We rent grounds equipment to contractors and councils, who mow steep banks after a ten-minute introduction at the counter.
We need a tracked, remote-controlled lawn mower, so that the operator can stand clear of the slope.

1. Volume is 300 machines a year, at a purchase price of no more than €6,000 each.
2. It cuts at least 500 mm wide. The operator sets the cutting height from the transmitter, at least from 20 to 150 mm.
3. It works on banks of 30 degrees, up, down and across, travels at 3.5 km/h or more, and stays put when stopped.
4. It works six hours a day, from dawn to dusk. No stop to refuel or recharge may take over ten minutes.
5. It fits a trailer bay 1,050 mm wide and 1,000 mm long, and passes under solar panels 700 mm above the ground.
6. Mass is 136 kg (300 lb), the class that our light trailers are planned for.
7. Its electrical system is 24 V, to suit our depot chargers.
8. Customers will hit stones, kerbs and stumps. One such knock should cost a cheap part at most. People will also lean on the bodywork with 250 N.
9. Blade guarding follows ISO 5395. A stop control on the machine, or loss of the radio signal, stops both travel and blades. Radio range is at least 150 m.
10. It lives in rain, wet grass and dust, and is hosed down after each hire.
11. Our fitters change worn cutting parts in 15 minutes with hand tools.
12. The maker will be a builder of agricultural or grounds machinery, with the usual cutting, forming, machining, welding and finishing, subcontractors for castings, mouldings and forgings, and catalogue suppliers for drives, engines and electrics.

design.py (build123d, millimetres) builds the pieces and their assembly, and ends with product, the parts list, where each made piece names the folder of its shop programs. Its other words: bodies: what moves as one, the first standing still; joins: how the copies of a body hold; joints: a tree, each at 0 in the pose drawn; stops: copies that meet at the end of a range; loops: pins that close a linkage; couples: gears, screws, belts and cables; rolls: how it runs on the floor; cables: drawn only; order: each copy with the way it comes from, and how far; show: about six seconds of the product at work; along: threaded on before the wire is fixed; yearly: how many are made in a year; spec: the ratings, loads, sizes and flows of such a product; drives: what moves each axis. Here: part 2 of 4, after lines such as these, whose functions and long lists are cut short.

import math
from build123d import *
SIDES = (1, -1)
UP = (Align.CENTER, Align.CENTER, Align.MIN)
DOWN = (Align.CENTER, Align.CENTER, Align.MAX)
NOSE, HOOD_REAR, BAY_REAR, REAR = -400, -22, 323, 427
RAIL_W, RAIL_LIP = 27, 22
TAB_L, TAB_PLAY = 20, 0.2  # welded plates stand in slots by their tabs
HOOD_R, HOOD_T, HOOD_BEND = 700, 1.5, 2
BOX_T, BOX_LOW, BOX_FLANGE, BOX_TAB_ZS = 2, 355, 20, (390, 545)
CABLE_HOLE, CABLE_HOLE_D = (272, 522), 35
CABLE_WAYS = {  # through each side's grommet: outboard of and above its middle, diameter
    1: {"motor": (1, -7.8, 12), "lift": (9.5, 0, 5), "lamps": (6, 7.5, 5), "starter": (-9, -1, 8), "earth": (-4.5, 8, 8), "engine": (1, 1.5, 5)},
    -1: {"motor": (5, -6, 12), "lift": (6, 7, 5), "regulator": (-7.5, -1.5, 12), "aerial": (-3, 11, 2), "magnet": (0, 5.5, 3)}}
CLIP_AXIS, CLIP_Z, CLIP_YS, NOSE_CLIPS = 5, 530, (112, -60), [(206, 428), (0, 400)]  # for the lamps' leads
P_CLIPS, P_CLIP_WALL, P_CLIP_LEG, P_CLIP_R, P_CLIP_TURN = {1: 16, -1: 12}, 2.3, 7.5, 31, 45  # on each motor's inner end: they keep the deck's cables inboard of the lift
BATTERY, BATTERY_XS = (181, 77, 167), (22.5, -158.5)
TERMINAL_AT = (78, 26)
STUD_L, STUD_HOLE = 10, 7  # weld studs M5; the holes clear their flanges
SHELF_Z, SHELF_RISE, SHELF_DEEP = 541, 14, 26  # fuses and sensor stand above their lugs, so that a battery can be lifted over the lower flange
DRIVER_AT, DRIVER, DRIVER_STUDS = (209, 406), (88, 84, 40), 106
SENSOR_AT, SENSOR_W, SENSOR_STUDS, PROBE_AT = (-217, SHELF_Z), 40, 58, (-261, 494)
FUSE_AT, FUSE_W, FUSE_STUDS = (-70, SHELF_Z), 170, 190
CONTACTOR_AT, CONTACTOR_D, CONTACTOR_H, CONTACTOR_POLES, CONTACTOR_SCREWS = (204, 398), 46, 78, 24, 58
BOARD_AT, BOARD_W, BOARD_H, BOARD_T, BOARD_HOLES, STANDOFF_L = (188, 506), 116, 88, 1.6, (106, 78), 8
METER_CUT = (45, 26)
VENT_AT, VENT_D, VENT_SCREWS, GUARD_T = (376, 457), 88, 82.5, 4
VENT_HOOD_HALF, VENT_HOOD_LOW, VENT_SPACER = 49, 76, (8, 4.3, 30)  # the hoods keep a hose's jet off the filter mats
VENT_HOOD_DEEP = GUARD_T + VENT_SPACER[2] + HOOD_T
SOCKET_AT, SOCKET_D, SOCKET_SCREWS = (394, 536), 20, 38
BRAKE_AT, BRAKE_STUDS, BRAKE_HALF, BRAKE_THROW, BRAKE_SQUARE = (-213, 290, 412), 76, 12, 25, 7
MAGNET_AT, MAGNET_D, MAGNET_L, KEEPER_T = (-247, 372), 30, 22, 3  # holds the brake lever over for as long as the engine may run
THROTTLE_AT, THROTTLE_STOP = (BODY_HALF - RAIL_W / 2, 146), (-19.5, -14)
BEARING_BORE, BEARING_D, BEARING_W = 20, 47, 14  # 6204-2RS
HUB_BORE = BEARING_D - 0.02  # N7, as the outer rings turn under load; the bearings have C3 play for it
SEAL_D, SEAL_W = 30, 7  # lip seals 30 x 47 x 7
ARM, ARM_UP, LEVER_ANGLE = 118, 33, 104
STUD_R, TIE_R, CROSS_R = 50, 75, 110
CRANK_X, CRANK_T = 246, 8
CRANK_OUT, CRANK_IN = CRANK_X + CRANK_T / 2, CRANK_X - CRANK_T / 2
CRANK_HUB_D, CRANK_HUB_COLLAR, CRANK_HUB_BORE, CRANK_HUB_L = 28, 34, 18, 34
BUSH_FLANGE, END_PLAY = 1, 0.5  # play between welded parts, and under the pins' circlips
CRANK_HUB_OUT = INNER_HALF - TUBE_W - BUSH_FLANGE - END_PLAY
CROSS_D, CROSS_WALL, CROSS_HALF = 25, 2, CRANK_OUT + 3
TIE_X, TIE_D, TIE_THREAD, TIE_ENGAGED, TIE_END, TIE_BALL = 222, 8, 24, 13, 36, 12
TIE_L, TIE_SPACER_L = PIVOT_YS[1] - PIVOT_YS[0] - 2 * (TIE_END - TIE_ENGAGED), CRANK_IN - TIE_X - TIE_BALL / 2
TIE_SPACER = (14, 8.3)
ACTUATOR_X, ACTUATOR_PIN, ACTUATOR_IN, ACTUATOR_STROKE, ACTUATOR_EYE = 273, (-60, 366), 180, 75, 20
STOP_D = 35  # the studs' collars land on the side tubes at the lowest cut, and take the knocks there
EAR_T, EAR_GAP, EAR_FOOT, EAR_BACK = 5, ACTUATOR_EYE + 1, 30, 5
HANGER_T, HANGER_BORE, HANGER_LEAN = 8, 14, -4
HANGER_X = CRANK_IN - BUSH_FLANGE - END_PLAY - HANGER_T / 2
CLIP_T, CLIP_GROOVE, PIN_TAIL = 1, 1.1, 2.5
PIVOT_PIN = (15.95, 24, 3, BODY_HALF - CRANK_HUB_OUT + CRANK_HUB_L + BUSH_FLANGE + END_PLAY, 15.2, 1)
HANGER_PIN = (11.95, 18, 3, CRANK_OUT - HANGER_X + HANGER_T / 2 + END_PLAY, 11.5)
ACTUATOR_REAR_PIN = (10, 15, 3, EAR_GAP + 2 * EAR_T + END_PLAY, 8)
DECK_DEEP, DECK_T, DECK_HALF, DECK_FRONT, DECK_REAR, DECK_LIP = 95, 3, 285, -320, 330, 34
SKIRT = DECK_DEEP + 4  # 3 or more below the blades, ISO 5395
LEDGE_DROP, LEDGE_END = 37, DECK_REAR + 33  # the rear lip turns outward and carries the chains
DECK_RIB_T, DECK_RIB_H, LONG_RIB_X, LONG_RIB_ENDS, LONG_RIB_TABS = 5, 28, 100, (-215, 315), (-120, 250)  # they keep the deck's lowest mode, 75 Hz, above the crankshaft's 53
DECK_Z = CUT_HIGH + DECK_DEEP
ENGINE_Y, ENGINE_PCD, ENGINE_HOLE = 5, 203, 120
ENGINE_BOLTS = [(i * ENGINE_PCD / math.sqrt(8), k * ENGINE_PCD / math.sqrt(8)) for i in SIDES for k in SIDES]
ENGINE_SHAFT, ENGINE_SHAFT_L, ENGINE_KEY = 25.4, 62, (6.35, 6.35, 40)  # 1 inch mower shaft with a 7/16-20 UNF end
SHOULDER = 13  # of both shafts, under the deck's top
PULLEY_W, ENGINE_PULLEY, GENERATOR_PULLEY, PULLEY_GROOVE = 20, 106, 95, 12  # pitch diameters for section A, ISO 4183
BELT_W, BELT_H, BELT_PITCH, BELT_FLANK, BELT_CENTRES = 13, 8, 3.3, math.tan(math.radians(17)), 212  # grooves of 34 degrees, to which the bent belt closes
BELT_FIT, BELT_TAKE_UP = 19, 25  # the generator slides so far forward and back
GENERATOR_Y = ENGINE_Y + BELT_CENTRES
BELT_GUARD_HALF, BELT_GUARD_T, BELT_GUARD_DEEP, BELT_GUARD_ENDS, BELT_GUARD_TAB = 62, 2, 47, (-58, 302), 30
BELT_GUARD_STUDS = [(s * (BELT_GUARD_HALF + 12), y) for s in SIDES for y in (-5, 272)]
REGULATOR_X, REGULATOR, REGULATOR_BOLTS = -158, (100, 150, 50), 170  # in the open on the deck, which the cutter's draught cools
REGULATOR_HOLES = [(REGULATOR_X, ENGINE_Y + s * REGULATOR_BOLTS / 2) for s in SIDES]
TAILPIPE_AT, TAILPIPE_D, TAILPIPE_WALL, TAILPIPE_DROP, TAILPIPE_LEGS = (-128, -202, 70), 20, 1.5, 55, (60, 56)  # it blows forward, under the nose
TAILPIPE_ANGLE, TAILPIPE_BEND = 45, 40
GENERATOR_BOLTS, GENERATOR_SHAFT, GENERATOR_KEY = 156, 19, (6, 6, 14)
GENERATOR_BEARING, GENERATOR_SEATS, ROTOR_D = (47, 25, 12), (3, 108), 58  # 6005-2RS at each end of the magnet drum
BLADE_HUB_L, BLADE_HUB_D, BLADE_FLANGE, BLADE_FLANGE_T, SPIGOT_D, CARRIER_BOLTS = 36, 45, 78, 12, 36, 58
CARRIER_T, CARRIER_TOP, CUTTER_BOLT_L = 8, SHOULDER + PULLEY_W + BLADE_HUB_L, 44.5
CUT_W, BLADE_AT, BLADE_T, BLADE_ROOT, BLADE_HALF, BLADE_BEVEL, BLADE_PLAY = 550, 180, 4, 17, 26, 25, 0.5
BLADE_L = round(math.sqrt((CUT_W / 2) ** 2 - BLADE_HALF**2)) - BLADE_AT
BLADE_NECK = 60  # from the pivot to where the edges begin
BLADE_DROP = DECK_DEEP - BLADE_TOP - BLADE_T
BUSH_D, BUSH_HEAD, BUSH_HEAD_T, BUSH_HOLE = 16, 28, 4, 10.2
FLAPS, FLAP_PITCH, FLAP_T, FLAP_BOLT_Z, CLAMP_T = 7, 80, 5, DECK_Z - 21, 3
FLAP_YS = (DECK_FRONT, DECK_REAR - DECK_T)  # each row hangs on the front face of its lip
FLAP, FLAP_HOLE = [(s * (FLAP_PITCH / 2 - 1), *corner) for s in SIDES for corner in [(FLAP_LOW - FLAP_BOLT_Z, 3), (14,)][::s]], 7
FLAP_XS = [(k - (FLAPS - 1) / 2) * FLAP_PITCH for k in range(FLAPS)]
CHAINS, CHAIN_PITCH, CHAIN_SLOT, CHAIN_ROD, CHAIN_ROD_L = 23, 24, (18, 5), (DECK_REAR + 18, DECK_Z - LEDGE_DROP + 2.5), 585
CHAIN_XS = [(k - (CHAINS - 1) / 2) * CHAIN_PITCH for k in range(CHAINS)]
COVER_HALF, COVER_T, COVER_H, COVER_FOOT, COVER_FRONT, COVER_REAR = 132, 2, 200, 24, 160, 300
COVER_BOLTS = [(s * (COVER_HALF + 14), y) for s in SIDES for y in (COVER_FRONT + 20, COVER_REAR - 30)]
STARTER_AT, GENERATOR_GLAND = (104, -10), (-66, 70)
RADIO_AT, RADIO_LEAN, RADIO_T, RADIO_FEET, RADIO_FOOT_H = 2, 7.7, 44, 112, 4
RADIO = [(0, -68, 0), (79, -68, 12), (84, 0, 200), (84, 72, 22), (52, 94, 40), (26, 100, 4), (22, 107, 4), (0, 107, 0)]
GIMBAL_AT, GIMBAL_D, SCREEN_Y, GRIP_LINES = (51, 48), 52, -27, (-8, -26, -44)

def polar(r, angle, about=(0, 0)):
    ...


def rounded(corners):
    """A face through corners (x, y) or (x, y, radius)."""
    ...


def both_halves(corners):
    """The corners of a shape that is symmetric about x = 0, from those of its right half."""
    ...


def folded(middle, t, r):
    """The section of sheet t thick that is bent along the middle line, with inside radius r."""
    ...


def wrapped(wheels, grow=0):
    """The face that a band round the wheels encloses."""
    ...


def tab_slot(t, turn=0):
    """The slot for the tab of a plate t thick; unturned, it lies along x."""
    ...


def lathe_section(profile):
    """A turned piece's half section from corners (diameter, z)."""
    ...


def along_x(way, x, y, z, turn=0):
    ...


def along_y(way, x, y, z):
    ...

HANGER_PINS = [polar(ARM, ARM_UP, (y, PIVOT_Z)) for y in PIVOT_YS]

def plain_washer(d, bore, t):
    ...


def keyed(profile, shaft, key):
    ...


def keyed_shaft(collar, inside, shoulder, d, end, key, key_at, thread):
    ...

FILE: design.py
# ---------------------------------------------------------------- Lift


def crank(front):
    """The arm that carries the deck lies along x."""
    end, end_r = polar(CROSS_R if front else TIE_R, LEVER_ANGLE), 20 if front else 13
    with BuildPart() as lever:
        with BuildSketch() as outline:
            add([wrapped([(0, 0, 23), (ARM, 0, 14)]), wrapped([(0, 0, 23), (*end, end_r)])])
            fillet(outline.vertices().sort_by_distance((*polar(28, LEVER_ANGLE / 2), 0))[0], 15)
            holes = [((0, 0), CRANK_HUB_D + 0.3), ((ARM, 0), 12.2), (polar(TIE_R, LEVER_ANGLE), 8)]  # the last is M8
            for place, d in holes + [(polar(STUD_R, LEVER_ANGLE), 10.3), (end, CROSS_D + 0.4)] * front:
                with Locations(place):
                    Circle(d / 2, mode=Mode.SUBTRACT)
        extrude(amount=CRANK_T / 2, both=True)
    return lever.part


def make_front_crank():
    return crank(True)


def make_rear_crank():
    return crank(False)


CRANK_COLLAR_L = CRANK_HUB_OUT - CRANK_OUT


def make_crank_hub():
    """Its outer end is z = 0."""
    with BuildPart() as hub:
        revolve(lathe_section([(CRANK_HUB_BORE + 1, 0), (CRANK_HUB_COLLAR, 0), (CRANK_HUB_COLLAR, CRANK_COLLAR_L), (CRANK_HUB_D, CRANK_COLLAR_L), (CRANK_HUB_D, CRANK_HUB_L - 1), (CRANK_HUB_D - 2, CRANK_HUB_L),
                               (CRANK_HUB_BORE + 1, CRANK_HUB_L), (CRANK_HUB_BORE, CRANK_HUB_L - 0.5), (CRANK_HUB_BORE, 0.5)]), Axis.Z)
    return hub.part


def make_cross_tube():
    with BuildPart() as tube:
        Cylinder(CROSS_D / 2, 2 * CROSS_HALF)
        Hole(CROSS_D / 2 - CROSS_WALL)
    return tube.part


def pin_profile(d, head, head_h, grip, groove, edge=0):
    """From under the head, at z = 0, to the tip; edge is the head's chamfer."""
    tip, crown = grip + CLIP_GROOVE + PIN_TAIL, [(head - 2 * edge, -head_h), (head, edge - head_h)] if edge else [(head, -head_h)]
    return [(0, -head_h), *crown, (head, 0), (d, 0), (d, grip), (groove, grip), (groove, grip + CLIP_GROOVE), (d, grip + CLIP_GROOVE), (d, tip - 0.8), (d - 1.6, tip), (0, tip)]


def lift_pin(sizes):
    with BuildPart() as pin:
        revolve(lathe_section(pin_profile(*sizes)), Axis.Z)
    return pin.part


def make_pivot_pin():
    return lift_pin(PIVOT_PIN)


def make_hanger_pin():
    return lift_pin(HANGER_PIN)


def make_actuator_pin():
    return lift_pin(ACTUATOR_REAR_PIN)


STUD_COLLAR = ACTUATOR_X - EAR_GAP / 2 - CRANK_OUT
CRANK_STUD = (10, STOP_D, STUD_COLLAR, EAR_GAP, 8)


def make_crank_stud():
    with BuildPart() as stud:
        revolve(lathe_section(pin_profile(*CRANK_STUD)), Axis.Z)
        with Locations((0, 0, -STUD_COLLAR)):
            Cylinder(5, CRANK_T - 1, align=DOWN)
    return stud.part


def make_tie_rod():
    with BuildPart() as rod:
        Cylinder(TIE_D / 2, TIE_L)
        chamfer(rod.edges().filter_by(GeomType.CIRCLE), 0.9)
    return rod.part


def make_tie_spacer():
    return plain_washer(*TIE_SPACER, TIE_SPACER_L)


def make_actuator_housing():
    """The rear pin is the z axis, the rod points to +x, the motor lies at -y."""
    with BuildPart() as housing:
        with BuildSketch(Plane.YZ.offset(14)):
            with Locations((-19, 0)):
                RectangleRounded(80, 42, 14)
        extrude(amount=28)
        fillet(housing.edges().group_by(Axis.X)[0], 3)
        with BuildSketch(Plane.YZ.offset(32)):
            with Locations((-19, 0)):
                RectangleRounded(82, 44, 15)
                RectangleRounded(78.8, 40.8, 13.4, mode=Mode.SUBTRACT)
        extrude(amount=0.8, mode=Mode.SUBTRACT)  # the gearbox's seam
        with BuildSketch(Plane.YZ.offset(42)):
            RectangleRounded(34, 34, 7)
            with GridLocations(0, 34, 1, 2):
                Rectangle(10, 3, mode=Mode.SUBTRACT)
            with GridLocations(34, 12, 2, 2):
                Rectangle(2, 2.5, mode=Mode.SUBTRACT)
        extrude(amount=ACTUATOR_IN - 72)
        with Locations(along_x(1, 42, -38, 0)):
            Cylinder(19, 59, align=UP)
            Cylinder(18.4, 66, align=UP)  # the motor's end cap
            Cylinder(6, 70, align=UP)
        with Locations(along_x(1, 14, -44, 0)):
            Cylinder(5, 8, align=DOWN)  # cable gland
        Cylinder(10, ACTUATOR_EYE)
        Box(15, 20, ACTUATOR_EYE, align=(Align.MIN, Align.CENTER, Align.CENTER))
        Hole(5.1)
        with Locations(along_x(1, 42, 0, 0)):
            Cylinder(10.1, ACTUATOR_IN, align=UP, mode=Mode.SUBTRACT)
    return housing.part


def make_actuator_cap():
    with BuildPart() as cap:
        with BuildSketch(Plane.YZ.offset(ACTUATOR_IN - 30)):
            RectangleRounded(35, 35, 7)
            Circle(10.1, mode=Mode.SUBTRACT)
        extrude(amount=7)
        with Locations(Plane.YZ.offset(ACTUATOR_IN - 23)):
            with GridLocations(24, 24, 2, 2):
                Cylinder(2.5, 1.5, align=UP)  # screw heads
    return cap.part


def make_actuator_rod():
    """Its eye is the z axis."""
    with BuildPart() as rod:
        with Locations(along_x(1, 11, 0, 0)):
            Cylinder(10, ACTUATOR_IN - 33, align=DOWN)
        chamfer(rod.edges().group_by(Axis.X)[-1], 2)
        Hole(5.1)
    return rod.part


# ---------------------------------------------------------------- Deck and cutter


def make_deck():
    """Its top is z = 0."""
    t, bend = DECK_T, 2 * DECK_T
    skirt, front, rear, ledge = DECK_HALF - t / 2, DECK_FRONT + t / 2, DECK_REAR - t / 2, -LEDGE_DROP - t / 2
    with BuildPart() as deck:
        extrude(Plane.XZ.offset(-DECK_FRONT - bend - t) * folded([(-skirt, -DECK_LIP), (-skirt, -t / 2), (skirt, -t / 2), (skirt, -DECK_LIP)], t, t), DECK_REAR - DECK_FRONT - 2 * (bend + t), dir=(0, 1, 0))
        extrude(Plane.YZ * folded([(front, -DECK_LIP), (front, -t / 2), (rear, -t / 2), (rear, ledge), (LEDGE_END, ledge)], t, t), DECK_HALF - bend - t, both=True)
        with Locations(*[(0, y, -2 * bend) for y in (front, rear)]):
            Box(2 * (DECK_HALF - t - 0.5), t, DECK_LIP - 2 * bend, align=DOWN)  # the lips reach the skirts, and the four corners are welded
        with BuildSketch(*[Plane.YZ.offset(s * skirt) for s in SIDES]):
            add(rounded([(DECK_FRONT, -SKIRT, 10), (LEDGE_END, -SKIRT, 10), (LEDGE_END, -2 * bend, 10), (DECK_FRONT, -2 * bend, 3)]))
            with Locations((CHAIN_ROD[0], CHAIN_ROD[1] - DECK_Z)):
                Circle(5.5 / 2, mode=Mode.SUBTRACT)
        extrude(amount=t / 2, both=True)
        with BuildSketch():
            with Locations((0, ENGINE_Y)):
                Circle(ENGINE_HOLE / 2)
                with Locations(*ENGINE_BOLTS):
                    Circle(4.5)
            with Locations((0, GENERATOR_Y + (BELT_TAKE_UP - BELT_FIT) / 2)):
                SlotCenterToCenter(BELT_FIT + BELT_TAKE_UP, 32, rotation=90)
                with GridLocations(GENERATOR_BOLTS, 0, 2, 1):
                    SlotCenterToCenter(BELT_FIT + BELT_TAKE_UP, 9, rotation=90)  # to tension the belt
            with Locations(*COVER_BOLTS, *REGULATOR_HOLES):
                Circle(3.3)
            with Locations(*[(s * HANGER_X, y + HANGER_LEAN) for s in SIDES for y, _ in HANGER_PINS]):
                add(tab_slot(HANGER_T, 90))
            with Locations(*[(s * LONG_RIB_X, y) for s in SIDES for y in LONG_RIB_TABS]):
                add(tab_slot(DECK_RIB_T, 90))
        extrude(amount=-t, mode=Mode.SUBTRACT)
        with Locations(*[along_y(-1, x, y, FLAP_BOLT_Z - DECK_Z) for y in FLAP_YS for x in FLAP_XS]):
            Hole(3.3, 2 * t)
        with BuildSketch(Plane.XY.offset(-LEDGE_DROP)):
            with Locations(*[(x, CHAIN_ROD[0]) for x in CHAIN_XS]):
                SlotOverall(*CHAIN_SLOT, rotation=90)  # a chain's top link stands through each, and the rod lies on the ledge
        extrude(amount=-t, mode=Mode.SUBTRACT)
    return deck.part


def make_hanger():
    foot = DECK_Z - HANGER_PINS[0][1]
    with BuildPart() as hanger:
        with BuildSketch():
            add(wrapped([(0, 0, 14), (HANGER_LEAN, foot, 22)]))
            with Locations((0, foot)):
                Rectangle(60, 30, align=(Align.CENTER, Align.MAX), mode=Mode.SUBTRACT)
            with Locations((HANGER_LEAN, foot - DECK_T / 2)):
                Rectangle(TAB_L, DECK_T)
            Circle(HANGER_BORE / 2, mode=Mode.SUBTRACT)
        extrude(amount=HANGER_T / 2, both=True)
    return hanger.part


def make_long_rib():
    """Its x is the machine's y; the cross ribs are halved into it."""
    (front, rear), high = LONG_RIB_ENDS, DECK_RIB_H
    with BuildPart() as rib:
        with BuildSketch():
            add(rounded([(front, 0), (rear, 0), (rear, 6), (rear - high, high, 10), (front + high, high, 10), (front, 6)]))
            with Locations(*[(y, -DECK_T / 2) for y in LONG_RIB_TABS]):
                Rectangle(TAB_L, DECK_T)
            with Locations(*[(y, high) for y, _ in HANGER_PINS]):
                Rectangle(DECK_RIB_T + TAB_PLAY, high + TAB_PLAY, mode=Mode.SUBTRACT)
        extrude(amount=DECK_RIB_T / 2, both=True)
    return rib.part


def make_cross_rib():
    """It stands between a pair of hangers, and sets their distance."""
    with BuildPart() as rib:
        with BuildSketch():
            Rectangle(2 * HANGER_X - HANGER_T, DECK_RIB_H, align=(Align.CENTER, Align.MIN))
            with GridLocations(2 * LONG_RIB_X, 0, 2, 1):
                Rectangle(DECK_RIB_T + TAB_PLAY, DECK_RIB_H + TAB_PLAY, mode=Mode.SUBTRACT)
            Circle(6, mode=Mode.SUBTRACT)  # drain
        extrude(amount=DECK_RIB_T / 2, both=True)
    return rib.part


def make_belt_guard():
    """A pan under the deck, whose top is z = 0; it shuts belt and pulleys off from the cutter."""
    t, (front, rear) = BELT_GUARD_T, BELT_GUARD_ENDS
    wall, floor, foot, rim, top = BELT_GUARD_HALF - t / 2, t / 2 - BELT_GUARD_DEEP, 4 * t - BELT_GUARD_DEEP, -DECK_T - 1, -DECK_T - t / 2
    with BuildPart() as guard:
        extrude(Plane.XZ.offset(-front - 3 * t) * folded(both_halves([(wall, foot), (wall, floor)]), t, t), rear - front - 6 * t, dir=(0, 1, 0))
        extrude(Plane.YZ * folded([(front + t / 2, foot), (front + t / 2, floor), (rear - t / 2, floor), (rear - t / 2, foot)], t, t), BELT_GUARD_HALF - 3 * t, both=True)
        with Locations((0, front + t / 2, foot), (0, rear - t / 2, foot)):
            Box(2 * (BELT_GUARD_HALF - t - 0.5), t, rim - foot, align=UP)
        with Locations(*[(s * wall, (front + rear) / 2, foot) for s in SIDES]):
            Box(t, rear - front, rim - foot, align=UP)
        for x, y in BELT_GUARD_STUDS:
            s = math.copysign(1, x)
            with Locations((s * wall, y, rim)):
                Box(t, BELT_GUARD_TAB + 2 * t, 3 * t, align=DOWN, mode=Mode.SUBTRACT)
            extrude(Plane.XZ.offset(-y) * folded([(s * wall, foot), (s * wall, top), (x + s * 10, top)], t, t), BELT_GUARD_TAB / 2, both=True)
        with Locations(*BELT_GUARD_STUDS):
            Hole(STUD_HOLE / 2)
        with Locations((0, ENGINE_Y)):
            Hole(BLADE_HUB_D / 2 + 3)
    return guard.part


def tailpipe_path():
    """It starts at the floor of the silencer's socket and points to -y."""
    (first, last), run = TAILPIPE_LEGS, TAILPIPE_DROP / math.tan(math.radians(TAILPIPE_ANGLE))
    with BuildLine(Plane.YZ) as path:
        FilletPolyline((0, 0), (-first, 0), (-first - run, -TAILPIPE_DROP), (-first - run - last, -TAILPIPE_DROP), radius=TAILPIPE_BEND)
    return path.line


def make_tailpipe():
    path = tailpipe_path()
    with BuildPart() as pipe:
        with BuildSketch(Plane.XZ):
            Circle(TAILPIPE_D / 2)
            Circle(TAILPIPE_D / 2 - TAILPIPE_WALL, mode=Mode.SUBTRACT)
        sweep(path=path)
    return pipe.part


def make_inner_cover():
    t, wall = COVER_T, COVER_HALF - COVER_T / 2
    with BuildPart() as cover:
        extrude(Plane.XZ.offset(-COVER_FRONT) * folded(both_halves([(COVER_HALF + COVER_FOOT, t / 2), (wall, t / 2), (wall, COVER_H - t / 2)]), t, t), COVER_REAR - COVER_FRONT, dir=(0, 1, 0))
        with BuildSketch(Plane.YZ):
            with Locations(((COVER_FRONT + COVER_REAR) / 2, 85)):
                with GridLocations(18, 0, 6, 1):
                    SlotOverall(70, 7, rotation=90)
        extrude(amount=COVER_HALF + 1, both=True, mode=Mode.SUBTRACT)
        with Locations(*COVER_BOLTS):
            Cylinder(3.3, 3 * t, mode=Mode.SUBTRACT)
    return cover.part


def make_flap():
    with BuildPart() as flap:
        with BuildSketch():
            add(rounded(FLAP))
            Circle(FLAP_HOLE / 2, mode=Mode.SUBTRACT)
        extrude(amount=FLAP_T)
    return flap.part


def make_clamp_bar():
    with BuildPart() as bar:
        with BuildSketch():
            RectangleRounded(FLAPS * FLAP_PITCH - 4, 26, 3)
            with GridLocations(FLAP_PITCH, 0, FLAPS, 1):
                Circle(3.3, mode=Mode.SUBTRACT)
        extrude(amount=CLAMP_T)
    return bar.part


def pulley_groove(pitch):
    """Outside diameter, root diameter, and half the groove's width at each."""
    top = BELT_W / 2 + 0.05
    return pitch + 2 * BELT_PITCH, pitch + 2 * BELT_PITCH - 2 * PULLEY_GROOVE, top, top - PULLEY_GROOVE * BELT_FLANK


def pulley(pitch, shaft, key):
    (d, root, top, low), end = pulley_groove(pitch), PULLEY_W / 2
    return keyed([(shaft + 1, -end), (d, -end), (d, -top), (root, -low), (root, low), (d, top), (d, end), (shaft + 1, end), (shaft, end - 0.5), (shaft, 0.5 - end)], shaft, key)


def make_engine_pulley():
    return pulley(ENGINE_PULLEY, ENGINE_SHAFT, ENGINE_KEY)


def make_generator_pulley():
    return pulley(GENERATOR_PULLEY, GENERATOR_SHAFT, GENERATOR_KEY)


def make_belt():
    low = BELT_W / 2 - BELT_H * BELT_FLANK
    path = wrapped([(0, 0, ENGINE_PULLEY / 2), (0, BELT_CENTRES, GENERATOR_PULLEY / 2)]).outer_wire()
    start = Plane(path @ 0, x_dir=(path % 0).cross(Vector(0, 0, 1)), z_dir=-(path % 0))
    with BuildPart() as belt:
        sweep(start * rounded([(BELT_PITCH, -BELT_W / 2), (BELT_PITCH, BELT_W / 2), (BELT_PITCH - BELT_H, low), (BELT_PITCH - BELT_H, -low)]), path)
    return belt.part


SPIGOT_L = CARRIER_T + 0.5


def make_blade_hub():
    """Its flange bears on the carrier at z = 0, the spigot points to +z."""
    with BuildPart() as hub:
        add(keyed([(ENGINE_SHAFT + 1, -BLADE_HUB_L), (BLADE_HUB_D, -BLADE_HUB_L), (BLADE_HUB_D, -BLADE_FLANGE_T), (BLADE_FLANGE, -BLADE_FLANGE_T), (BLADE_FLANGE, 0), (SPIGOT_D, 0), (SPIGOT_D, SPIGOT_L - 0.5),
                   (SPIGOT_D - 1, SPIGOT_L), (ENGINE_SHAFT, SPIGOT_L), (ENGINE_SHAFT, 0.5 - BLADE_HUB_L)], ENGINE_SHAFT, ENGINE_KEY))
        with GridLocations(0, CARRIER_BOLTS, 1, 2):
            Cylinder(4, BLADE_FLANGE_T, align=DOWN, mode=Mode.SUBTRACT)  # M8
    return hub.part


def make_carrier():
    with BuildPart() as carrier:
        with BuildSketch():
            add(wrapped([(0, -12, 33), (BLADE_AT, 0, 22), (0, 12, 33), (-BLADE_AT, 0, 22)]))
            Circle(SPIGOT_D / 2 + 0.15, mode=Mode.SUBTRACT)
            with GridLocations(0, CARRIER_BOLTS, 1, 2):
                Circle(4.25, mode=Mode.SUBTRACT)
            with GridLocations(2 * BLADE_AT, 0, 2, 1):
                Circle(5.15, mode=Mode.SUBTRACT)
        extrude(amount=CARRIER_T)
    return carrier.part


def blade_blank():
    """Its pivot is the z axis, the top of its root is z = 0."""
    mid = -BLADE_T / 2
    with BuildPart() as blade:
        extrude(Plane.XZ * folded([(-BLADE_ROOT - 3, mid), (24, mid), (50, mid - BLADE_DROP), (BLADE_L, mid - BLADE_DROP)], BLADE_T, 2 * BLADE_T), BLADE_HALF, both=True)
        with BuildSketch():
            half = [(BLADE_L, BLADE_HALF), (BLADE_NECK + 6, BLADE_HALF), (BLADE_NECK, BLADE_ROOT), (-BLADE_ROOT - 2, BLADE_ROOT, 15)]
            add(rounded(half + [(x, -y, *r) for x, y, *r in half[::-1]]))
            Circle(BUSH_D / 2 + 0.15, mode=Mode.SUBTRACT)
        extrude(amount=-2 * BLADE_DROP, mode=Mode.INTERSECT)
    return blade.part


def make_blade():
    low = -BLADE_DROP - BLADE_T
    with BuildPart() as blade:
        add(blade_blank())
        with BuildSketch(Plane.YZ):
            Polygon((BLADE_HALF, low), (BLADE_HALF, low + BLADE_T), (BLADE_HALF - BLADE_T / math.tan(math.radians(BLADE_BEVEL)), low + BLADE_T), align=None)
            mirror(about=Plane.YZ)
        extrude(amount=BLADE_L + 1, mode=Mode.SUBTRACT)  # both edges are ground
    return blade.part


BUSH_L = BLADE_T + BLADE_PLAY


def make_blade_bush():
    with BuildPart() as bush:
        Cylinder(BUSH_D / 2, BUSH_L, align=UP)
        Cylinder(BUSH_HEAD / 2, BUSH_HEAD_T, align=DOWN)
        Hole(BUSH_HOLE / 2)
    return bush.part


def make_engine_block():
    """Its sump stands on z = 0, the crankshaft is the z axis, the cylinder points to -y."""
    with BuildPart() as block:
        with BuildSketch():
            Circle(92)
            add([wrapped([(0, 0, 40), (x, y, 13)]) for x, y in ENGINE_BOLTS])
        extrude(amount=26)
        Cylinder(84, 135, align=UP)
        Cylinder(30, 9, align=DOWN)
        with BuildSketch(Plane.XZ.offset(60)):
            with Locations((0, 82)):
                RectangleRounded(78, 78, 16)
        extrude(amount=170)
        with BuildSketch(*[Plane.XZ.offset(y) for y in range(96, 200, 11)]):
            with Locations((0, 82)):
                RectangleRounded(106, 100, 12)
        extrude(amount=3)  # cooling fins
        with BuildSketch(Plane.XZ.offset(230)):
            with Locations((0, 82)):
                RectangleRounded(72, 86, 18)
        extrude(amount=24, taper=12)  # rocker cover
        with Locations(along_x(1, 0, -210, 82)):
            Cylinder(14, 124)  # inlet and exhaust ports
        with Locations((*STARTER_AT, 45)):
            Cylinder(28, 90, align=UP)  # starter motor
        with Locations((0, 0, -9)):
            Cylinder(15.05, 130, align=UP, mode=Mode.SUBTRACT)
        with Locations(*ENGINE_BOLTS):
            Cylinder(4, 20, align=UP, mode=Mode.SUBTRACT)
    return block.part


FUEL_CAP_AT, SHROUD_LOW, SHROUD_TOP = (84, 112), 135, 208


def make_engine_shroud():
    """The fan housing, with the fuel tank round its rear."""
    with BuildPart() as shroud:
        with BuildSketch(Plane.XY.offset(SHROUD_LOW)):
            add(rounded(both_halves([(62, -205, 30), (138, -30, 120), (146, 150, 62)])))
        extrude(amount=SHROUD_TOP - SHROUD_LOW)
        fillet(shroud.edges().group_by(Axis.Z)[-1], 14)
        with Locations((0, 0, SHROUD_TOP)):
            Cone(112, 96, 12, align=UP)
    return shroud.part


def make_engine_starter():
    with BuildPart() as recoil:
        with Locations((0, 0, SHROUD_TOP + 12)):
            Cone(92, 80, 32, align=UP)
        fillet(recoil.edges().group_by(Axis.Z)[-1], 10)
        with Locations((0, 0, SHROUD_TOP + 36)):
            with PolarLocations(70, 24):
                Box(44, 7, 24, mode=Mode.SUBTRACT)  # air slots
        with Locations(Location((-52, 88, SHROUD_TOP + 30), (0, 0, 25))):
            with Locations(along_y(1, 0, -10, 0)):
                Cylinder(8, 44)
            with Locations(along_x(1, 0, 18, 0)):
                Cylinder(12, 84)  # rope grip
    return recoil.part


def make_fuel_cap():
    with BuildPart() as cap:
        Cylinder(28, 24, align=UP)
        fillet(cap.edges().group_by(Axis.Z)[-1], 4)
        with Locations((0, 0, 14)):
            with PolarLocations(30, 8):
                Cylinder(6, 12, align=UP, mode=Mode.SUBTRACT)
        Cylinder(14, 26, align=UP)
    return cap.part


def make_engine_silencer():
    with BuildPart() as silencer:
        with Locations((-118, -180, 80)):
            Box(112, 104, 92)
        fillet(silencer.edges(), 16)
        with Locations(along_y(-1, *TAILPIPE_AT)):
            Cylinder(12, 38, align=UP)
            Cylinder(TAILPIPE_D / 2 + 0.1, 38, align=UP, mode=Mode.SUBTRACT)
    return silencer.part


def make_air_cleaner():
    with BuildPart() as cleaner:
        with BuildSketch(Plane.XY.offset(50)):
            add(wrapped([(142, -185, 36), (152, -140, 32)]))
        extrude(amount=130)
        fillet(cleaner.edges().group_by(Axis.Z)[-1], 14)
        with Locations((87, -205, 82)):
            Box(50, 40, 50)  # carburettor
    return cleaner.part


ENGINE_KEY_AT, GENERATOR_KEY_AT = SHOULDER + 24, SHOULDER + 9


def make_crankshaft():
    return keyed_shaft(30, -120.9, SHOULDER, ENGINE_SHAFT, ENGINE_SHAFT_L, ENGINE_KEY, ENGINE_KEY_AT, 11.11)


ROTOR_MIDDLE, ROTOR_SHOULDERS = (sum(GENERATOR_SEATS) + GENERATOR_BEARING[2]) / 2, GENERATOR_SEATS[1] - GENERATOR_SEATS[0] - GENERATOR_BEARING[2]
ROTOR_L = ROTOR_SHOULDERS - 16


def make_generator():
    with BuildPart() as generator:
        with BuildSketch():
            add(wrapped([(-GENERATOR_BOLTS / 2, 0, 13), (0, -1, 56), (GENERATOR_BOLTS / 2, 0, 13), (0, 1, 56)]))
        extrude(amount=18)
        with BuildSketch():
            Circle(54)
            with PolarLocations(55, 24):
                Rectangle(10, 4)
        extrude(amount=120)
        Cylinder(54, 130, align=UP)
        with Locations(along_x(1, GENERATOR_GLAND[0], 0, GENERATOR_GLAND[1])):
            Cylinder(10, 16, align=UP)  # cable gland
        Cylinder(GENERATOR_BEARING[1] / 2 + 4, GENERATOR_SEATS[1] + 15, align=UP, mode=Mode.SUBTRACT)
        with Locations((0, 0, GENERATOR_SEATS[0])):
            Cylinder(GENERATOR_BEARING[0] / 2, GENERATOR_SEATS[1] + GENERATOR_BEARING[2] - GENERATOR_SEATS[0], align=UP, mode=Mode.SUBTRACT)
        with Locations((0, 0, ROTOR_MIDDLE)):
            Cylinder(ROTOR_D / 2 + 0.6, ROTOR_L + 4, mode=Mode.SUBTRACT)  # the stator's bore
        with GridLocations(GENERATOR_BOLTS, 0, 2, 1):
            Cylinder(4, 18, align=UP, mode=Mode.SUBTRACT)
    return generator.part


GENERATOR_END = SHOULDER + PULLEY_W - 1


def make_generator_rotor():
    with BuildPart() as rotor:
        add(keyed_shaft(GENERATOR_BEARING[1] - 0.04, -GENERATOR_SEATS[1] - GENERATOR_BEARING[2], SHOULDER, GENERATOR_SHAFT, GENERATOR_END, GENERATOR_KEY, GENERATOR_KEY_AT, 10))
        with Locations((0, 0, -ROTOR_MIDDLE)):
            Cylinder(GENERATOR_BEARING[1] / 2 + 3, ROTOR_SHOULDERS - 0.2)
            Cylinder(ROTOR_D / 2, ROTOR_L)
    return rotor.part


# ---------------------------------------------------------------- Electrics and controls


def make_control_board():
    with BuildPart() as board:
        with BuildSketch():
            RectangleRounded(BOARD_W, BOARD_H, 2)
            with GridLocations(BOARD_HOLES[0] / 2, BOARD_HOLES[1], 3, 2):
                Circle(1.6, mode=Mode.SUBTRACT)
        extrude(amount=BOARD_T)
    return board.part


def make_battery():
    with BuildPart() as battery:
        Box(*BATTERY, align=UP)
        fillet(battery.edges(), 3)
        with Locations(*[(s * TERMINAL_AT[0], TERMINAL_AT[1], BATTERY[2]) for s in SIDES]):
            Box(26, 26, 12, align=DOWN, mode=Mode.SUBTRACT)
            Box(12, 3, 12, align=DOWN)  # terminal lugs
    return battery.part


def wall_unit(w, h, deep, studs, fins=0, rise=0, fin_h=10):
    """A potted module with a lug at each end; its back is z = 0, its middle lies rise above the lugs."""
    with BuildPart() as unit:
        with BuildSketch():
            SlotOverall(studs + 14, 14)
            with GridLocations(studs, 0, 2, 1):
                Circle(STUD_HOLE / 2, mode=Mode.SUBTRACT)
        extrude(amount=BOX_T)
        with BuildSketch():
            with Locations((0, rise)):
                RectangleRounded(w, h, 3)
        extrude(amount=deep)
        if fins:
            with Locations((0, rise, deep)):
                with GridLocations(w / (fins + 1), 0, fins, 1):
                    Box(w / (fins + 1) / 2, h, fin_h, align=DOWN, mode=Mode.SUBTRACT)
    return unit.part


def make_motor_driver():
    with BuildPart() as driver:
        add(wall_unit(*DRIVER, DRIVER_STUDS, 9))
        with Locations((0, DRIVER[1] / 2 - 12, DRIVER[2])):
            Box(DRIVER[0] - 8, 24, 10, align=DOWN)  # terminal strip
    return driver.part


def make_regulator():
    """It lies along x; its fins have 0.08 m2 for the 100 W that it loses at full output."""
    w, length, high = REGULATOR
    with BuildPart() as regulator:
        add(wall_unit(length, w, high, REGULATOR_BOLTS, 14, fin_h=high - 16))
        with Locations((0, w / 2, 0)):
            Box(length, 28, high, align=(Align.CENTER, Align.MAX, Align.MIN))  # terminal box
    return regulator.part


def make_charge_sensor():
    return wall_unit(SENSOR_W, 20, SHELF_DEEP, SENSOR_STUDS, rise=SHELF_RISE)


def make_fuse_holder():
    return wall_unit(FUSE_W, 20, SHELF_DEEP, FUSE_STUDS, rise=SHELF_RISE)


def make_receiver():
    with BuildPart() as receiver:
        Box(42, 20, 14, align=UP)
        fillet(receiver.edges().filter_by(Axis.Z), 2)
    return receiver.part


def make_contactor():
    with BuildPart() as contactor:
        Box(CONTACTOR_SCREWS + 14, 36, 12, align=UP)
        Cylinder(CONTACTOR_D / 2, CONTACTOR_H - 16, align=UP)
        with GridLocations(CONTACTOR_POLES, 0, 2, 1):
            Cylinder(4, CONTACTOR_H, align=UP)  # main terminals
        with GridLocations(CONTACTOR_SCREWS, 0, 2, 1):
            Cylinder(2.5, 12, align=UP, mode=Mode.SUBTRACT)
    return contactor.part


def make_voltmeter():
    with BuildPart() as meter:
        Box(METER_CUT[0] + 4, METER_CUT[1] + 4, 2, align=UP)
        Box(METER_CUT[0] - 0.2, METER_CUT[1] - 0.2, 20, align=DOWN)
        with Locations(*[(s * METER_CUT[0] / 2, 0, -BOX_T) for s in SIDES]):
            Box(1, 8, 4, align=DOWN)  # spring catches
    return meter.part


def make_vent_guard():
    with BuildPart() as guard:
        with BuildSketch():
            RectangleRounded(VENT_SCREWS + 9.5, VENT_SCREWS + 9.5, 4)
            with GridLocations(VENT_SCREWS, VENT_SCREWS, 2, 2):
                Circle(2.25, mode=Mode.SUBTRACT)
            with GridLocations(26, 4.5, 3, 16):
                Rectangle(23.5, 2.2, mode=Mode.SUBTRACT)
        extrude(amount=GUARD_T)
    return guard.part


def make_vent_hood():
    """The side plate is z = 0, up is +y; it is open below, and its top is welded in."""
    t, back = HOOD_T, 0.5
    wall, face = VENT_HOOD_HALF - t / 2, VENT_HOOD_DEEP - t / 2
    with BuildPart() as hood:
        extrude(Plane.XZ.offset(VENT_HOOD_LOW) * folded(both_halves([(wall, back), (wall, face)]), t, t), VENT_HOOD_LOW + VENT_HOOD_HALF, dir=(0, 1, 0))
        with Locations((0, VENT_HOOD_HALF, back)):
            Box(2 * wall - t, t, face - t / 2 - back, align=(Align.CENTER, Align.MAX, Align.MIN))
        with GridLocations(VENT_SCREWS, VENT_SCREWS, 2, 2):
            Cylinder(2.25, VENT_HOOD_DEEP + 1, align=UP, mode=Mode.SUBTRACT)
    return hood.part


def make_charge_socket():
    with BuildPart() as socket:
        with BuildSketch():
            add(wrapped([(-SOCKET_SCREWS / 2, 0, 6), (0, -1, 14), (SOCKET_SCREWS / 2, 0, 6), (0, 1, 14)]))
            with GridLocations(SOCKET_SCREWS, 0, 2, 1):
                Circle(2.25, mode=Mode.SUBTRACT)
        extrude(amount=GUARD_T)
        with BuildSketch():
            RectangleRounded(26, 30, 4)
        extrude(amount=9)  # flap
        with Locations(along_x(1, 0, 15, 6)):
            Cylinder(3.5, 22)
        Cylinder(SOCKET_D / 2, 22, align=DOWN)
    return socket.part


def make_throttle_base():
    with BuildPart() as base:
        Box(RAIL_W - 2, 46, 4, align=UP)
        fillet(base.edges().filter_by(Axis.Z), 6)
        Cylinder(16, 7, align=UP)
        Cylinder(6, 15, align=UP)
        with Locations((0, 0, 15)):
            Cylinder(14, 4, align=UP)
        with Locations((*THROTTLE_STOP, 0)):
            Box(16, 10, 4, align=UP)
            Cylinder(4.5, 12, align=DOWN)  # cable stop
        Hole(2.75)
    return base.part


def make_throttle_lever():
    with BuildPart() as lever:
        with BuildSketch(Plane.XY.offset(7.05)):
            add(wrapped([(0, 0, 14), (-30, 0, 6)]))
            Circle(6.05, mode=Mode.SUBTRACT)
        extrude(amount=7.9)
    return lever.part

def make_throttle_grip():
    with BuildPart() as grip:
        with BuildSketch(Plane.XY.offset(4)):
            add(wrapped([(-34, 0, 11), (-56, 0, 13)]))
        extrude(amount=14)
        fillet(grip.edges().filter_by(Plane.XY), 4)
        add(make_throttle_lever(), mode=Mode.SUBTRACT)
    return grip.part


def make_brake_housing():
    """Its pivot is the x axis; it stands on the wall at +y."""
    reach = BAY_REAR - BRAKE_AT[1]
    with BuildPart() as housing:
        with BuildSketch(Plane.YZ):
            add(rounded([(reach, -28), (reach, 28), (-26, 28, 24), (-26, -28, 24)]))
        extrude(amount=BRAKE_HALF, both=True)
        with Locations(Plane.YZ):
            Cylinder(6.1, BRAKE_HALF, align=DOWN, mode=Mode.SUBTRACT)
        with BuildSketch(Plane.XZ.offset(-reach)):
            SlotOverall(BRAKE_STUDS + 16, 16, rotation=90)
            with GridLocations(0, BRAKE_STUDS, 1, 2):
                Circle(STUD_HOLE / 2, mode=Mode.SUBTRACT)
        extrude(amount=BOX_T)
        with BuildSketch(Plane.YZ):
            Circle(12.1)
            Polygon((4.1, 0), (4.1, 40), (-30, 40), (-30, 30), (-4.1, -2), align=None)
        extrude(amount=4.1, both=True, mode=Mode.SUBTRACT)
    return housing.part


KEEPER_X = BRAKE_HALF + 0.5


def make_brake_knob():
    with BuildPart() as knob:
        with Locations((0, 0, 66)):
            Cylinder(22, 16, align=UP)
        fillet(knob.edges().filter_by(GeomType.CIRCLE), 5)
        with Locations((0, 0, 66)):
            with PolarLocations(25, 7):
                Cylinder(6, 16, align=UP, mode=Mode.SUBTRACT)
        with Locations((0, 0, 54)):
            Cylinder(10, 38, align=UP)
        Cylinder(4, 54, align=UP)
        with Locations(Plane.YZ):
            Cylinder(12, 8)
            Cylinder(6, KEEPER_X, align=DOWN)
            Box(BRAKE_SQUARE, BRAKE_SQUARE, KEEPER_X + KEEPER_T - 0.3, align=DOWN)
            Cylinder(2.5, KEEPER_X + KEEPER_T + 7, align=DOWN)  # the shaft's end: a square and M5
    return knob.part


def make_keeper():
    """As it lies on the magnet, with the lever pulled."""
    x, z, face = MAGNET_AT[0] - BRAKE_AT[0], MAGNET_AT[1] - BRAKE_AT[2], BAY_REAR - MAGNET_L - BRAKE_AT[1]
    web, half, edge = -KEEPER_X - KEEPER_T / 2, MAGNET_D / 2 + 1, face - 2 * KEEPER_T - 2
    with BuildPart() as keeper:
        with BuildSketch(Plane.YZ.offset(-KEEPER_X)):
            add(rounded([(edge, z - half), (edge, z + half + 4), (11, -6, 10), (11, 11, 10), (-11, 11, 10), (-11, z - half, 4)]))
            Rectangle(BRAKE_SQUARE + 0.2, BRAKE_SQUARE + 0.2, rotation=BRAKE_THROW, mode=Mode.SUBTRACT)
        extrude(amount=-KEEPER_T)
        extrude(Plane.XY.offset(z) * folded([(web, edge), (web, face - KEEPER_T / 2), (x - half, face - KEEPER_T / 2)], KEEPER_T, KEEPER_T), half, both=True)
    return keeper.part


def make_brake_magnet():
    """Its back, which screws onto a stud, is z = 0."""
    with BuildPart() as magnet:
        Cylinder(MAGNET_D / 2, MAGNET_L, align=UP)
        with Locations((0, 0, MAGNET_L)):
            Hole(MAGNET_D / 2 - 2, 0.5)
            Cylinder(7, 0.5, align=DOWN)  # the potted coil lies between the poles
        Cylinder(2.5, STUD_L + 3, align=UP, mode=Mode.SUBTRACT)
        Cylinder(STUD_HOLE / 2, 2, align=UP, mode=Mode.SUBTRACT)
    return magnet.part


def make_radio_case():
    """Its face is z = 0, its top edge is at +y."""
    outline = rounded(both_halves(RADIO))
    with BuildSketch() as seam:  # between the two shells
        add(offset(outline, 1))
        add(offset(outline, -0.8), mode=Mode.SUBTRACT)
    with BuildSketch() as lines:
        with Locations(*[(0, y) for y in GRIP_LINES]):
            Rectangle(200, 1.5)
        add(seam.sketch, mode=Mode.INTERSECT)
    with BuildPart() as case:
        extrude(outline, RADIO_T, dir=(0, 0, -1))
        fillet(case.edges().group_by(Axis.Z)[0], 3.5)
        chamfer(case.edges().group_by(Axis.Z)[-1], 3)
        with BuildSketch():
            add(rounded(both_halves([(24, 4, 2), (24, 12), (79, 12, 6), (80, 70, 20), (40, 78, 10), (24, 96), (20, 103, 2)])))
            add(rounded(both_halves([(44, -62, 6), (54, -50, 6), (54, -14, 6), (44, 2, 3)])))
        extrude(amount=2)  # raised panels round the sticks and the screen
        with Locations(*[(s * GIMBAL_AT[0], GIMBAL_AT[1], 2) for s in SIDES]):
            Cone(GIMBAL_D / 2 - 5, GIMBAL_D / 2, 10, align=DOWN, mode=Mode.SUBTRACT)
        with Locations(*[(s * 71, y, 0) for s in SIDES for y in GRIP_LINES]):
            Box(26, 1.5, 2, mode=Mode.SUBTRACT)
        extrude(lines.sketch, RADIO_T, dir=(0, 0, -1), mode=Mode.SUBTRACT)  # grip lines, on the face and down the sides
        extrude(Pos(Z=-RADIO_T / 2 - 4) * seam.sketch, 0.8, mode=Mode.SUBTRACT)
        with Locations(*[(s * 56, -68, -RADIO_T / 2) for s in SIDES]):
            Box(11, 12, RADIO_T - 4)  # feet to stand on
        with Locations((0, 107, -RADIO_T / 2 - 4)):
            Box(64, 22, 20)  # aerial housing
        with BuildSketch(Plane.XZ.offset(-118)):
            with Locations((0, -RADIO_T / 2 - 4)):
                RectangleRounded(44, 12, 4)
        extrude(amount=1, mode=Mode.SUBTRACT)
        with Locations(*[along_x(1, 0, s * RADIO_FEET / 2, -RADIO_T) for s in SIDES]):
            Cylinder(RADIO_FOOT_H, 130)  # finger ridges
        with Locations((0, 40, 2)):
            Cylinder(7, 3, align=UP)  # neck strap eye
    return case.part


def make_radio_trim():
    """Gimbals, trims, keys and knob."""
    with BuildPart() as trim:
        with Locations((GIMBAL_AT[0], GIMBAL_AT[1], -8)):
            Cylinder(GIMBAL_D / 2 - 5.2, 2, align=UP)
            Box(30, 16, 5, align=UP)
        with BuildSketch(Plane.XY.offset(2)):
            add([rounded([(37, -28, 1), (47, -28, 1), (47, -18, 2), (40, -10, 1), (37, -10, 1)]), rounded([(37, -33, 1), (37, -51, 1), (40, -51, 1), (47, -43, 2), (47, -33, 1)])])
            with Locations((17, 38)):
                Rectangle(4, 14)
            with Locations((41, 17)):
                Rectangle(12, 4)
        extrude(amount=2.5)
        mirror(about=Plane.YZ)
        with Locations((0, 93, 2.6)):
            Cylinder(7, 14, align=UP)
    return trim.part


def make_radio_panel():
    with BuildPart() as panel:
        with BuildSketch(Plane.XY.offset(2)):
            with Locations((0, SCREEN_Y)):
                RectangleRounded(68, 55, 3)
            add(rounded(both_halves([(12, 51, 2), (22, 60, 4), (19, 101, 2)])))
            with Locations((0, 23)):
                RectangleRounded(20, 13, 1.5)
        extrude(amount=0.6)
    return panel.part


def make_radio_screen():
    with BuildPart() as screen:
        with Locations((0, SCREEN_Y - 2, 2.6)):
            Box(58, 40, 0.5, align=UP)
    return screen.part


def make_radio_stick():
    with BuildPart() as stick:
        revolve(lathe_section([(0, 0), (4, 0), (4, 8), (8.5, 9), (8.5, 20), (7, 21), (7, 28), (0, 28)]), Axis.Z)
    return stick.part


def make_radio_toggle():
    with BuildPart() as toggle:
        revolve(lathe_section([(0, 0), (12, 0), (12, 3), (6, 3), (6, 7), (3, 7), (4.5, 24, 1.5), (0, 24)]), Axis.Z)
    return toggle.part


# ---------------------------------------------------------------- Standard parts

HEXAGON = {4: (7, 2.8, 3.2, 5), 5: (8, 3.5, 4.7, 6.2), 6: (10, 4, 5.2, 7), 8: (13, 5.3, 6.8, 9.2), 10: (16, 6.4, 8.4, 11.4), 11.11: (15.9, 7.1, 0, 0), 12: (18, 7.5, 10.8, 0)}  # flats, head, nut, lock nut


def hexagon(d, high):
    flats = HEXAGON[d][0]
    with BuildPart() as head:
        with BuildSketch():
            RegularPolygon(flats / 2, 6, major_radius=False)
        extrude(amount=high)
        Cone(flats / 2 + 1.732 * high, flats / 2, high, align=UP, mode=Mode.INTERSECT)
    return head.part


def hex_bolt(d, length, flange=0):
    with BuildPart() as bolt:
        add(hexagon(d, 8.1 if flange else HEXAGON[d][1]))
        Cylinder(d / 2, length, align=DOWN)
        chamfer(bolt.edges().group_by(Axis.Z)[0], 0.6)
        if flange:
            Cylinder(flange / 2, 1.6, align=UP)
    return bolt.part


def hex_nut(d, high=None, lock=False):
    with BuildPart() as nut:
        add(hexagon(d, high or HEXAGON[d][2]))
        if lock:
            Cylinder(0.43 * HEXAGON[d][0], HEXAGON[d][3], align=UP)
        Hole(d / 2)
    return nut.part


def cap_screw(d, length):
    with BuildPart() as screw:
        Cylinder({5: 8.5, 6: 10}[d] / 2, d, align=UP)
        chamfer(screw.edges().group_by(Axis.Z)[-1], 0.5)
        Cylinder(d / 2, length, align=DOWN)
        with BuildSketch(Plane.XY.offset(d)):
            RegularPolygon((d - 1) / 2, 6, major_radius=False)
        extrude(amount=-0.55 * d, mode=Mode.SUBTRACT)
    return screw.part


def pan_screw(d, length):
    head, high = {3: (5.6, 2.4), 4: (8, 3.1), 5: (9.5, 3.7)}[d]
    with BuildPart() as screw:
        Cylinder(head / 2, high, align=UP)
        fillet(screw.edges().group_by(Axis.Z)[-1], high / 2)
        Cylinder(d / 2, length, align=DOWN)
        with Locations((0, 0, high)):
            Box(d, d / 5, high, mode=Mode.SUBTRACT)
            Box(d / 5, d, high, mode=Mode.SUBTRACT)
    return screw.part


def plain_rod(d, length, align=UP):
    with BuildPart() as rod:
        Cylinder(d / 2, length, align=align)
    return rod.part


def make_clinch_nut():
    with BuildPart() as nut:
        Cylinder(8.7 / 2, 2, align=UP)
        Cylinder(6.4 / 2, 0.9, align=DOWN)
        Hole(2.5)
    return nut.part


def bearing_ring(outer):
    with BuildPart() as ring:
        Cylinder(BEARING_D / 2 if outer else 14.3, BEARING_W, align=UP)
        Hole(14.4 if outer else BEARING_BORE / 2)
    return ring.part


def flanged_bush(bore, d, length, flange):
    with BuildPart() as bush:
        Cylinder(flange / 2, BUSH_FLANGE, align=UP)
        Cylinder(d / 2, length - BUSH_FLANGE, align=DOWN)
        Hole(bore / 2)
    return bush.part


def shaft_circlip(groove, wide, lug=3.3):
    """DIN 471, as it sits in its groove; its gap is at -y."""
    with BuildPart() as ring:
        with BuildSketch():
            with Locations((0, 0.2 * wide)):
                Circle(groove / 2 + 0.8 * wide)
            with Locations((0, -groove / 4)):
                Rectangle(10, groove, align=(Align.CENTER, Align.MAX))
            Circle(groove / 2 + lug, mode=Mode.INTERSECT)
            Circle(groove / 2, mode=Mode.SUBTRACT)
            Rectangle(3.3, 2 * groove, align=(Align.CENTER, Align.MAX), mode=Mode.SUBTRACT)
        extrude(amount=CLIP_T)
    return ring.part


def make_e_clip():
    """DIN 6799 for a groove of 8; it opens toward +x."""
    with BuildPart() as clip:
        Cylinder(8, CLIP_T, align=UP)
        Hole(4)
        Box(8, 7, CLIP_T, align=(Align.MIN, Align.CENTER, Align.MIN), mode=Mode.SUBTRACT)
    return clip.part


def make_wheel_seal():
    """Its outer face is z = 0; it is drawn as it sits in the hub and on the collar."""
    with BuildPart() as seal:
        revolve(lathe_section([(HUB_BORE, 0), (HUB_BORE, SEAL_W), (HUB_BORE - 4, SEAL_W), (HUB_BORE - 4, 2), (SEAL_D + 4, 2), (SEAL_D + 5, SEAL_W - 0.5),
                               (SEAL_D + 3, SEAL_W - 0.5), (SEAL_D, SEAL_W - 2), (SEAL_D + 2.5, 2), (SEAL_D, 0.5), (SEAL_D + 3, 0)]), Axis.Z)
    return seal.part


def tube_plug(w, h, r, wall, head, deep=13):
    """A plug; the tube's end is z = 0, and the tube runs down from it. Its ribs are oversize and fold over; they are drawn as fitted"""
    def outline(inset, z):
        with BuildSketch(Plane.XY.offset(z)) as section:
            if w == 2 * r:
                Circle(r - inset)
            else:
                RectangleRounded(w - 2 * inset, h - 2 * inset, max(r - inset, 0.5))
        return section.sketch

    cap, sleeve, hollow, ribs = outline(0, 0), outline(wall + 1.2, -deep), outline(wall + 2.8, -deep), [outline(wall, -deep * k / 4.6) for k in range(1, 5)]
    with BuildPart() as stopper:
        extrude(cap, head)
        fillet(stopper.edges().group_by(Axis.Z)[-1], 0.4 * head)
        extrude(sleeve, deep)
        for rib in ribs:
            extrude(rib, 0.9)
        extrude(hollow, deep, mode=Mode.SUBTRACT)
    return stopper.part


def make_grommet(side):
    """Its membrane is pierced for each cable, and grips and seals it."""
    with BuildPart() as grommet:
        revolve(lathe_section([(0, 2.2), (42, 2.2, 1.5), (42, 0), (CABLE_HOLE_D, 0), (CABLE_HOLE_D, -BOX_T), (38, -BOX_T), (34, -BOX_T - 3), (0, -BOX_T - 3)]), Axis.Z)
        for out, up, d in CABLE_WAYS[side].values():
            with Locations((side * out, up)):
                Hole(d / 2)
    return grommet.part


def make_cable_clip():
    """Its pad is z = 0, the cable runs along x."""
    with BuildPart() as clip:
        Box(19, 19, 2, align=UP)
        with Locations(along_x(1, 0, 0, CLIP_AXIS)):
            Cylinder(4.2, 8)
            Cylinder(2.6, 8, mode=Mode.SUBTRACT)
        with Locations((0, 0, CLIP_AXIS)):
            Box(8, 3, 5, align=UP, mode=Mode.SUBTRACT)
    return clip.part


def p_clip(d):
    """Its legs lie on z = 0 round the screw, the cables run along y at -x. Band and lining are drawn as one"""
    r, reach = d / 2 + P_CLIP_WALL, d / 2 + P_CLIP_LEG
    with BuildPart() as clip:
        with BuildSketch(Plane.XZ):
            Polygon((-reach, 0), (6, 0), (6, 2), (-reach, 2), align=None)
            with Locations((-reach, r)):
                Circle(r)
                Circle(d / 2, mode=Mode.SUBTRACT)
        extrude(amount=6, both=True)
        Hole(5.3 / 2)
    return clip.part


def weld_stud(d, length, tapped=0):
    """ISO 13918, as welded: its flange lies on the sheet at z = 0."""
    with BuildPart() as stud:
        Cylinder(d / 2 + 0.75, 1, align=UP)
        Cylinder(d / 2, length, align=UP)
        if tapped:
            with Locations((0, 0, length)):
                Hole(tapped / 2, 5)
    return stud.part


def make_flange_nut():
    with BuildPart() as nut:
        add(hexagon(5, 5))
        Cylinder(11.8 / 2, 1, align=UP)
        Hole(2.5)
    return nut.part


def button_screw(d, length):
    head, high = 1.75 * d, 0.55 * d
    with BuildPart() as screw:
        revolve(lathe_section([(0, -length), (d - 1.2, -length), (d, 0.6 - length), (d, 0), (head, 0), (head, 0.3 * high, 1.5), (0.7 * d + 1, high), (0, high)]), Axis.Z)
        with BuildSketch(Plane.XY.offset(high)):
            RegularPolygon(2.5, 6, major_radius=False)
        extrude(amount=-2.6, mode=Mode.SUBTRACT)
    return screw.part


CHAIN_D = 4  # wire diameter
CHAIN_P = 19  # pitch: a link's inside length
CHAIN_W = 14  # a link's outside width
CHAIN_N = 3  # links


def make_chain_chain():
    r = (CHAIN_W - CHAIN_D) / 2  # of the wire's middle, round the link's ends
    side = (CHAIN_P + CHAIN_D) / 2 - r
    with BuildPart() as link:
        with BuildLine(Plane.XZ):
            Line((-r, 0), (-r, side))
            ThreePointArc((-r, side), (0, side + r), (r, side))
            Line((r, side), (r, -side))
            ThreePointArc((r, -side), (0, -side - r), (-r, -side))
            Line((-r, -side), (-r, 0))
        with BuildSketch():
            with Locations((-r, 0)):
                Circle(CHAIN_D / 2)
        sweep()
    step = CHAIN_P - 0.02  # keeps the links a hair apart, so they needn't be fused
    return Part([Location((0, 0, -CHAIN_P / 2 - i * step), (0, 0, 90 * (i % 2))) * link.part.solid() for i in range(CHAIN_N)])


ROD_END_FEMALE_D = 8  # bore in the ball (H7)
ROD_END_FEMALE_TH = 8  # thread
ROD_END_FEMALE_B = 12  # ball width
ROD_END_FEMALE_C = 9  # eye width
ROD_END_FEMALE_HEAD = 22  # eye diameter
ROD_END_FEMALE_BALL = 15.88  # ball diameter
ROD_END_FEMALE_H = 36  # ball's centre to the end of the shank
ROD_END_FEMALE_TL = 16  # thread length
ROD_END_FEMALE_NECK = 12.5  # shank diameter
ROD_END_FEMALE_AF = 14  # hexagon across flats
ROD_END_FEMALE_HEX = 5  # hexagon length


def make_rod_end_female_body():
    with BuildPart() as body:
        with Locations(Location((0, 0, 0), (90, 0, 0))):
            Cylinder(ROD_END_FEMALE_HEAD / 2, ROD_END_FEMALE_C)
        fillet(body.edges().filter_by(GeomType.CIRCLE), ROD_END_FEMALE_C * 0.15)
        with Locations((0, 0, -ROD_END_FEMALE_H)):
            Cylinder(ROD_END_FEMALE_NECK / 2, ROD_END_FEMALE_H - ROD_END_FEMALE_BALL / 4 - ROD_END_FEMALE_HEAD / 4, align=(Align.CENTER, Align.CENTER, Align.MIN))
        with BuildSketch(Plane.XY.offset(-ROD_END_FEMALE_H)):
            RegularPolygon(ROD_END_FEMALE_AF / 2, 6, major_radius=False)
        extrude(amount=ROD_END_FEMALE_HEX)
        with Locations((0, 0, -ROD_END_FEMALE_H)):
            Cylinder(ROD_END_FEMALE_TH / 2, ROD_END_FEMALE_TL, align=(Align.CENTER, Align.CENTER, Align.MIN), mode=Mode.SUBTRACT)  # tapped
        with Locations(Location((0, ROD_END_FEMALE_C / 2, 0), (90, 0, 0)), Location((0, -ROD_END_FEMALE_C / 2, 0), (90, 0, 0))):
            Cylinder(ROD_END_FEMALE_BALL * 0.35 + ROD_END_FEMALE_HEAD * 0.15, ROD_END_FEMALE_C * 0.1, mode=Mode.SUBTRACT)  # the race lies a little below the eye's faces
        Sphere(ROD_END_FEMALE_BALL / 2 + 0.03, mode=Mode.SUBTRACT)
    return body.part


def make_rod_end_female_ball():
    with BuildPart() as ball:
        Sphere(ROD_END_FEMALE_BALL / 2)
        Box(ROD_END_FEMALE_BALL, ROD_END_FEMALE_B, ROD_END_FEMALE_BALL, mode=Mode.INTERSECT)
        with Locations(Location((0, 0, 0), (90, 0, 0))):
            Cylinder(ROD_END_FEMALE_D / 2, ROD_END_FEMALE_B, mode=Mode.SUBTRACT)
    return ball.part


FAN_S = 92  # side of the square frame
FAN_T = 25  # depth of the frame
FAN_P = 82.5  # pitch of the four screw holes
FAN_HOLE = 4.3  # screw hole
FAN_FL = 4  # thickness of each of the two flanges
FAN_BORE = 88.2  # air duct's inner diameter
FAN_HUB = 37  # rotor hub's diameter
FAN_BLADES = 7  # blades
FAN_ARMS = 4  # struts that hold the motor
FAN_ARM = 3  # depth of the struts
FAN_WIRE = 1.4  # lead's outer diameter


def make_fan_frame():
    with BuildPart() as frame:
        with BuildSketch(Plane.XY, Plane.XY.offset(FAN_T - FAN_FL)):
            RectangleRounded(FAN_S, FAN_S, (FAN_S - FAN_P) * 0.42)
        extrude(amount=FAN_FL)
        with Locations((0, 0, FAN_T / 2)):
            Cylinder(FAN_S / 2 - 0.2, FAN_T)
            Cylinder(FAN_BORE / 2, FAN_T, mode=Mode.SUBTRACT)
        with Locations((0, 0, FAN_ARM / 2)):
            Cylinder(FAN_HUB / 2, FAN_ARM)  # motor's base, with the circuit board inside
        reach = (FAN_BORE + 1 - FAN_HUB) / 2 + 1
        for k in range(FAN_ARMS):
            with Locations(Location((0, 0, 0), (0, 0, 360 / FAN_ARMS * k - 90)) * Location((FAN_HUB / 2 - 1 + reach / 2, 0, FAN_ARM / 2))):
                Box(reach, 2 * FAN_WIRE + 1.4, FAN_ARM)
        with Locations(*[(x, y, FAN_T / 2) for x in (-FAN_P / 2, FAN_P / 2) for y in (-FAN_P / 2, FAN_P / 2)]):
            Cylinder(FAN_HOLE / 2, FAN_T, mode=Mode.SUBTRACT)
        with Locations((0, -FAN_HUB / 2 + 1 - FAN_S / 2, FAN_WIRE / 2)):
            Box(2 * FAN_WIRE + 0.1, FAN_S, FAN_WIRE + 0.1, mode=Mode.SUBTRACT)  # the leads' channel, out through the flange
    return frame.part


def make_fan_rotor():
    low, high = FAN_ARM + 0.4, FAN_T - 0.5
    tall, tip = high - low - 0.8, FAN_BORE / 2 - 0.012 * FAN_S - 0.1
    with BuildPart() as blade:
        for r, lean in ((FAN_HUB / 2 - 0.6, 48), (tip + 2, 28)):
            c, s = math.cos(math.radians(lean)), math.sin(math.radians(lean))
            half = tall / s / 2 * 0.94
            with BuildSketch(Plane((r, 0, (low + high) / 2), (0, c, s), (1, 0, 0))):
                with BuildLine():
                    ThreePointArc((-half, 0), (0, half * 0.14 + 0.5 + FAN_S / 150), (half, 0))
                    ThreePointArc((half, 0), (0, half * 0.14), (-half, 0))
                make_face()
        loft()
        with Locations((0, 0, (low + high) / 2)):
            Cylinder(tip, high - low, mode=Mode.INTERSECT)
    with BuildPart() as rotor:
        with Locations((0, 0, (low + high) / 2)):
            Cylinder(FAN_HUB / 2, high - low)
        fillet(rotor.edges().group_by(Axis.Z)[-1], FAN_HUB * 0.04)
        for k in range(FAN_BLADES):
            add(blade.part.rotate(Axis.Z, 360 / FAN_BLADES * k))
    return rotor.part


EMERGENCY_STOP_D = 22  # threaded body in the hole
EMERGENCY_STOP_COLLAR = 29.5  # collar diameter
EMERGENCY_STOP_COLLAR_H = 11  # collar height
EMERGENCY_STOP_HEAD = 40  # mushroom head diameter
EMERGENCY_STOP_HEAD_H = 19  # head height
EMERGENCY_STOP_RISE = 39  # head's top above the panel
EMERGENCY_STOP_TRAVEL = 5  # travel to the latch
EMERGENCY_STOP_PANEL = 2  # panel thickness that it is drawn for
EMERGENCY_STOP_MAX_PANEL = 5  # thickest panel
EMERGENCY_STOP_NUT = 29  # fixing ring diameter
EMERGENCY_STOP_NUT_H = 6  # fixing ring height
EMERGENCY_STOP_DEEP = 47  # depth behind the panel's front
EMERGENCY_STOP_BLOCK_W = 10  # width of one contact block
EMERGENCY_STOP_BLOCK_L = 38  # length of the contact blocks
EMERGENCY_STOP_BLOCKS = 2  # contact blocks side by side
EMERGENCY_STOP_SCREW = 5.5  # head of a terminal screw, turned from behind
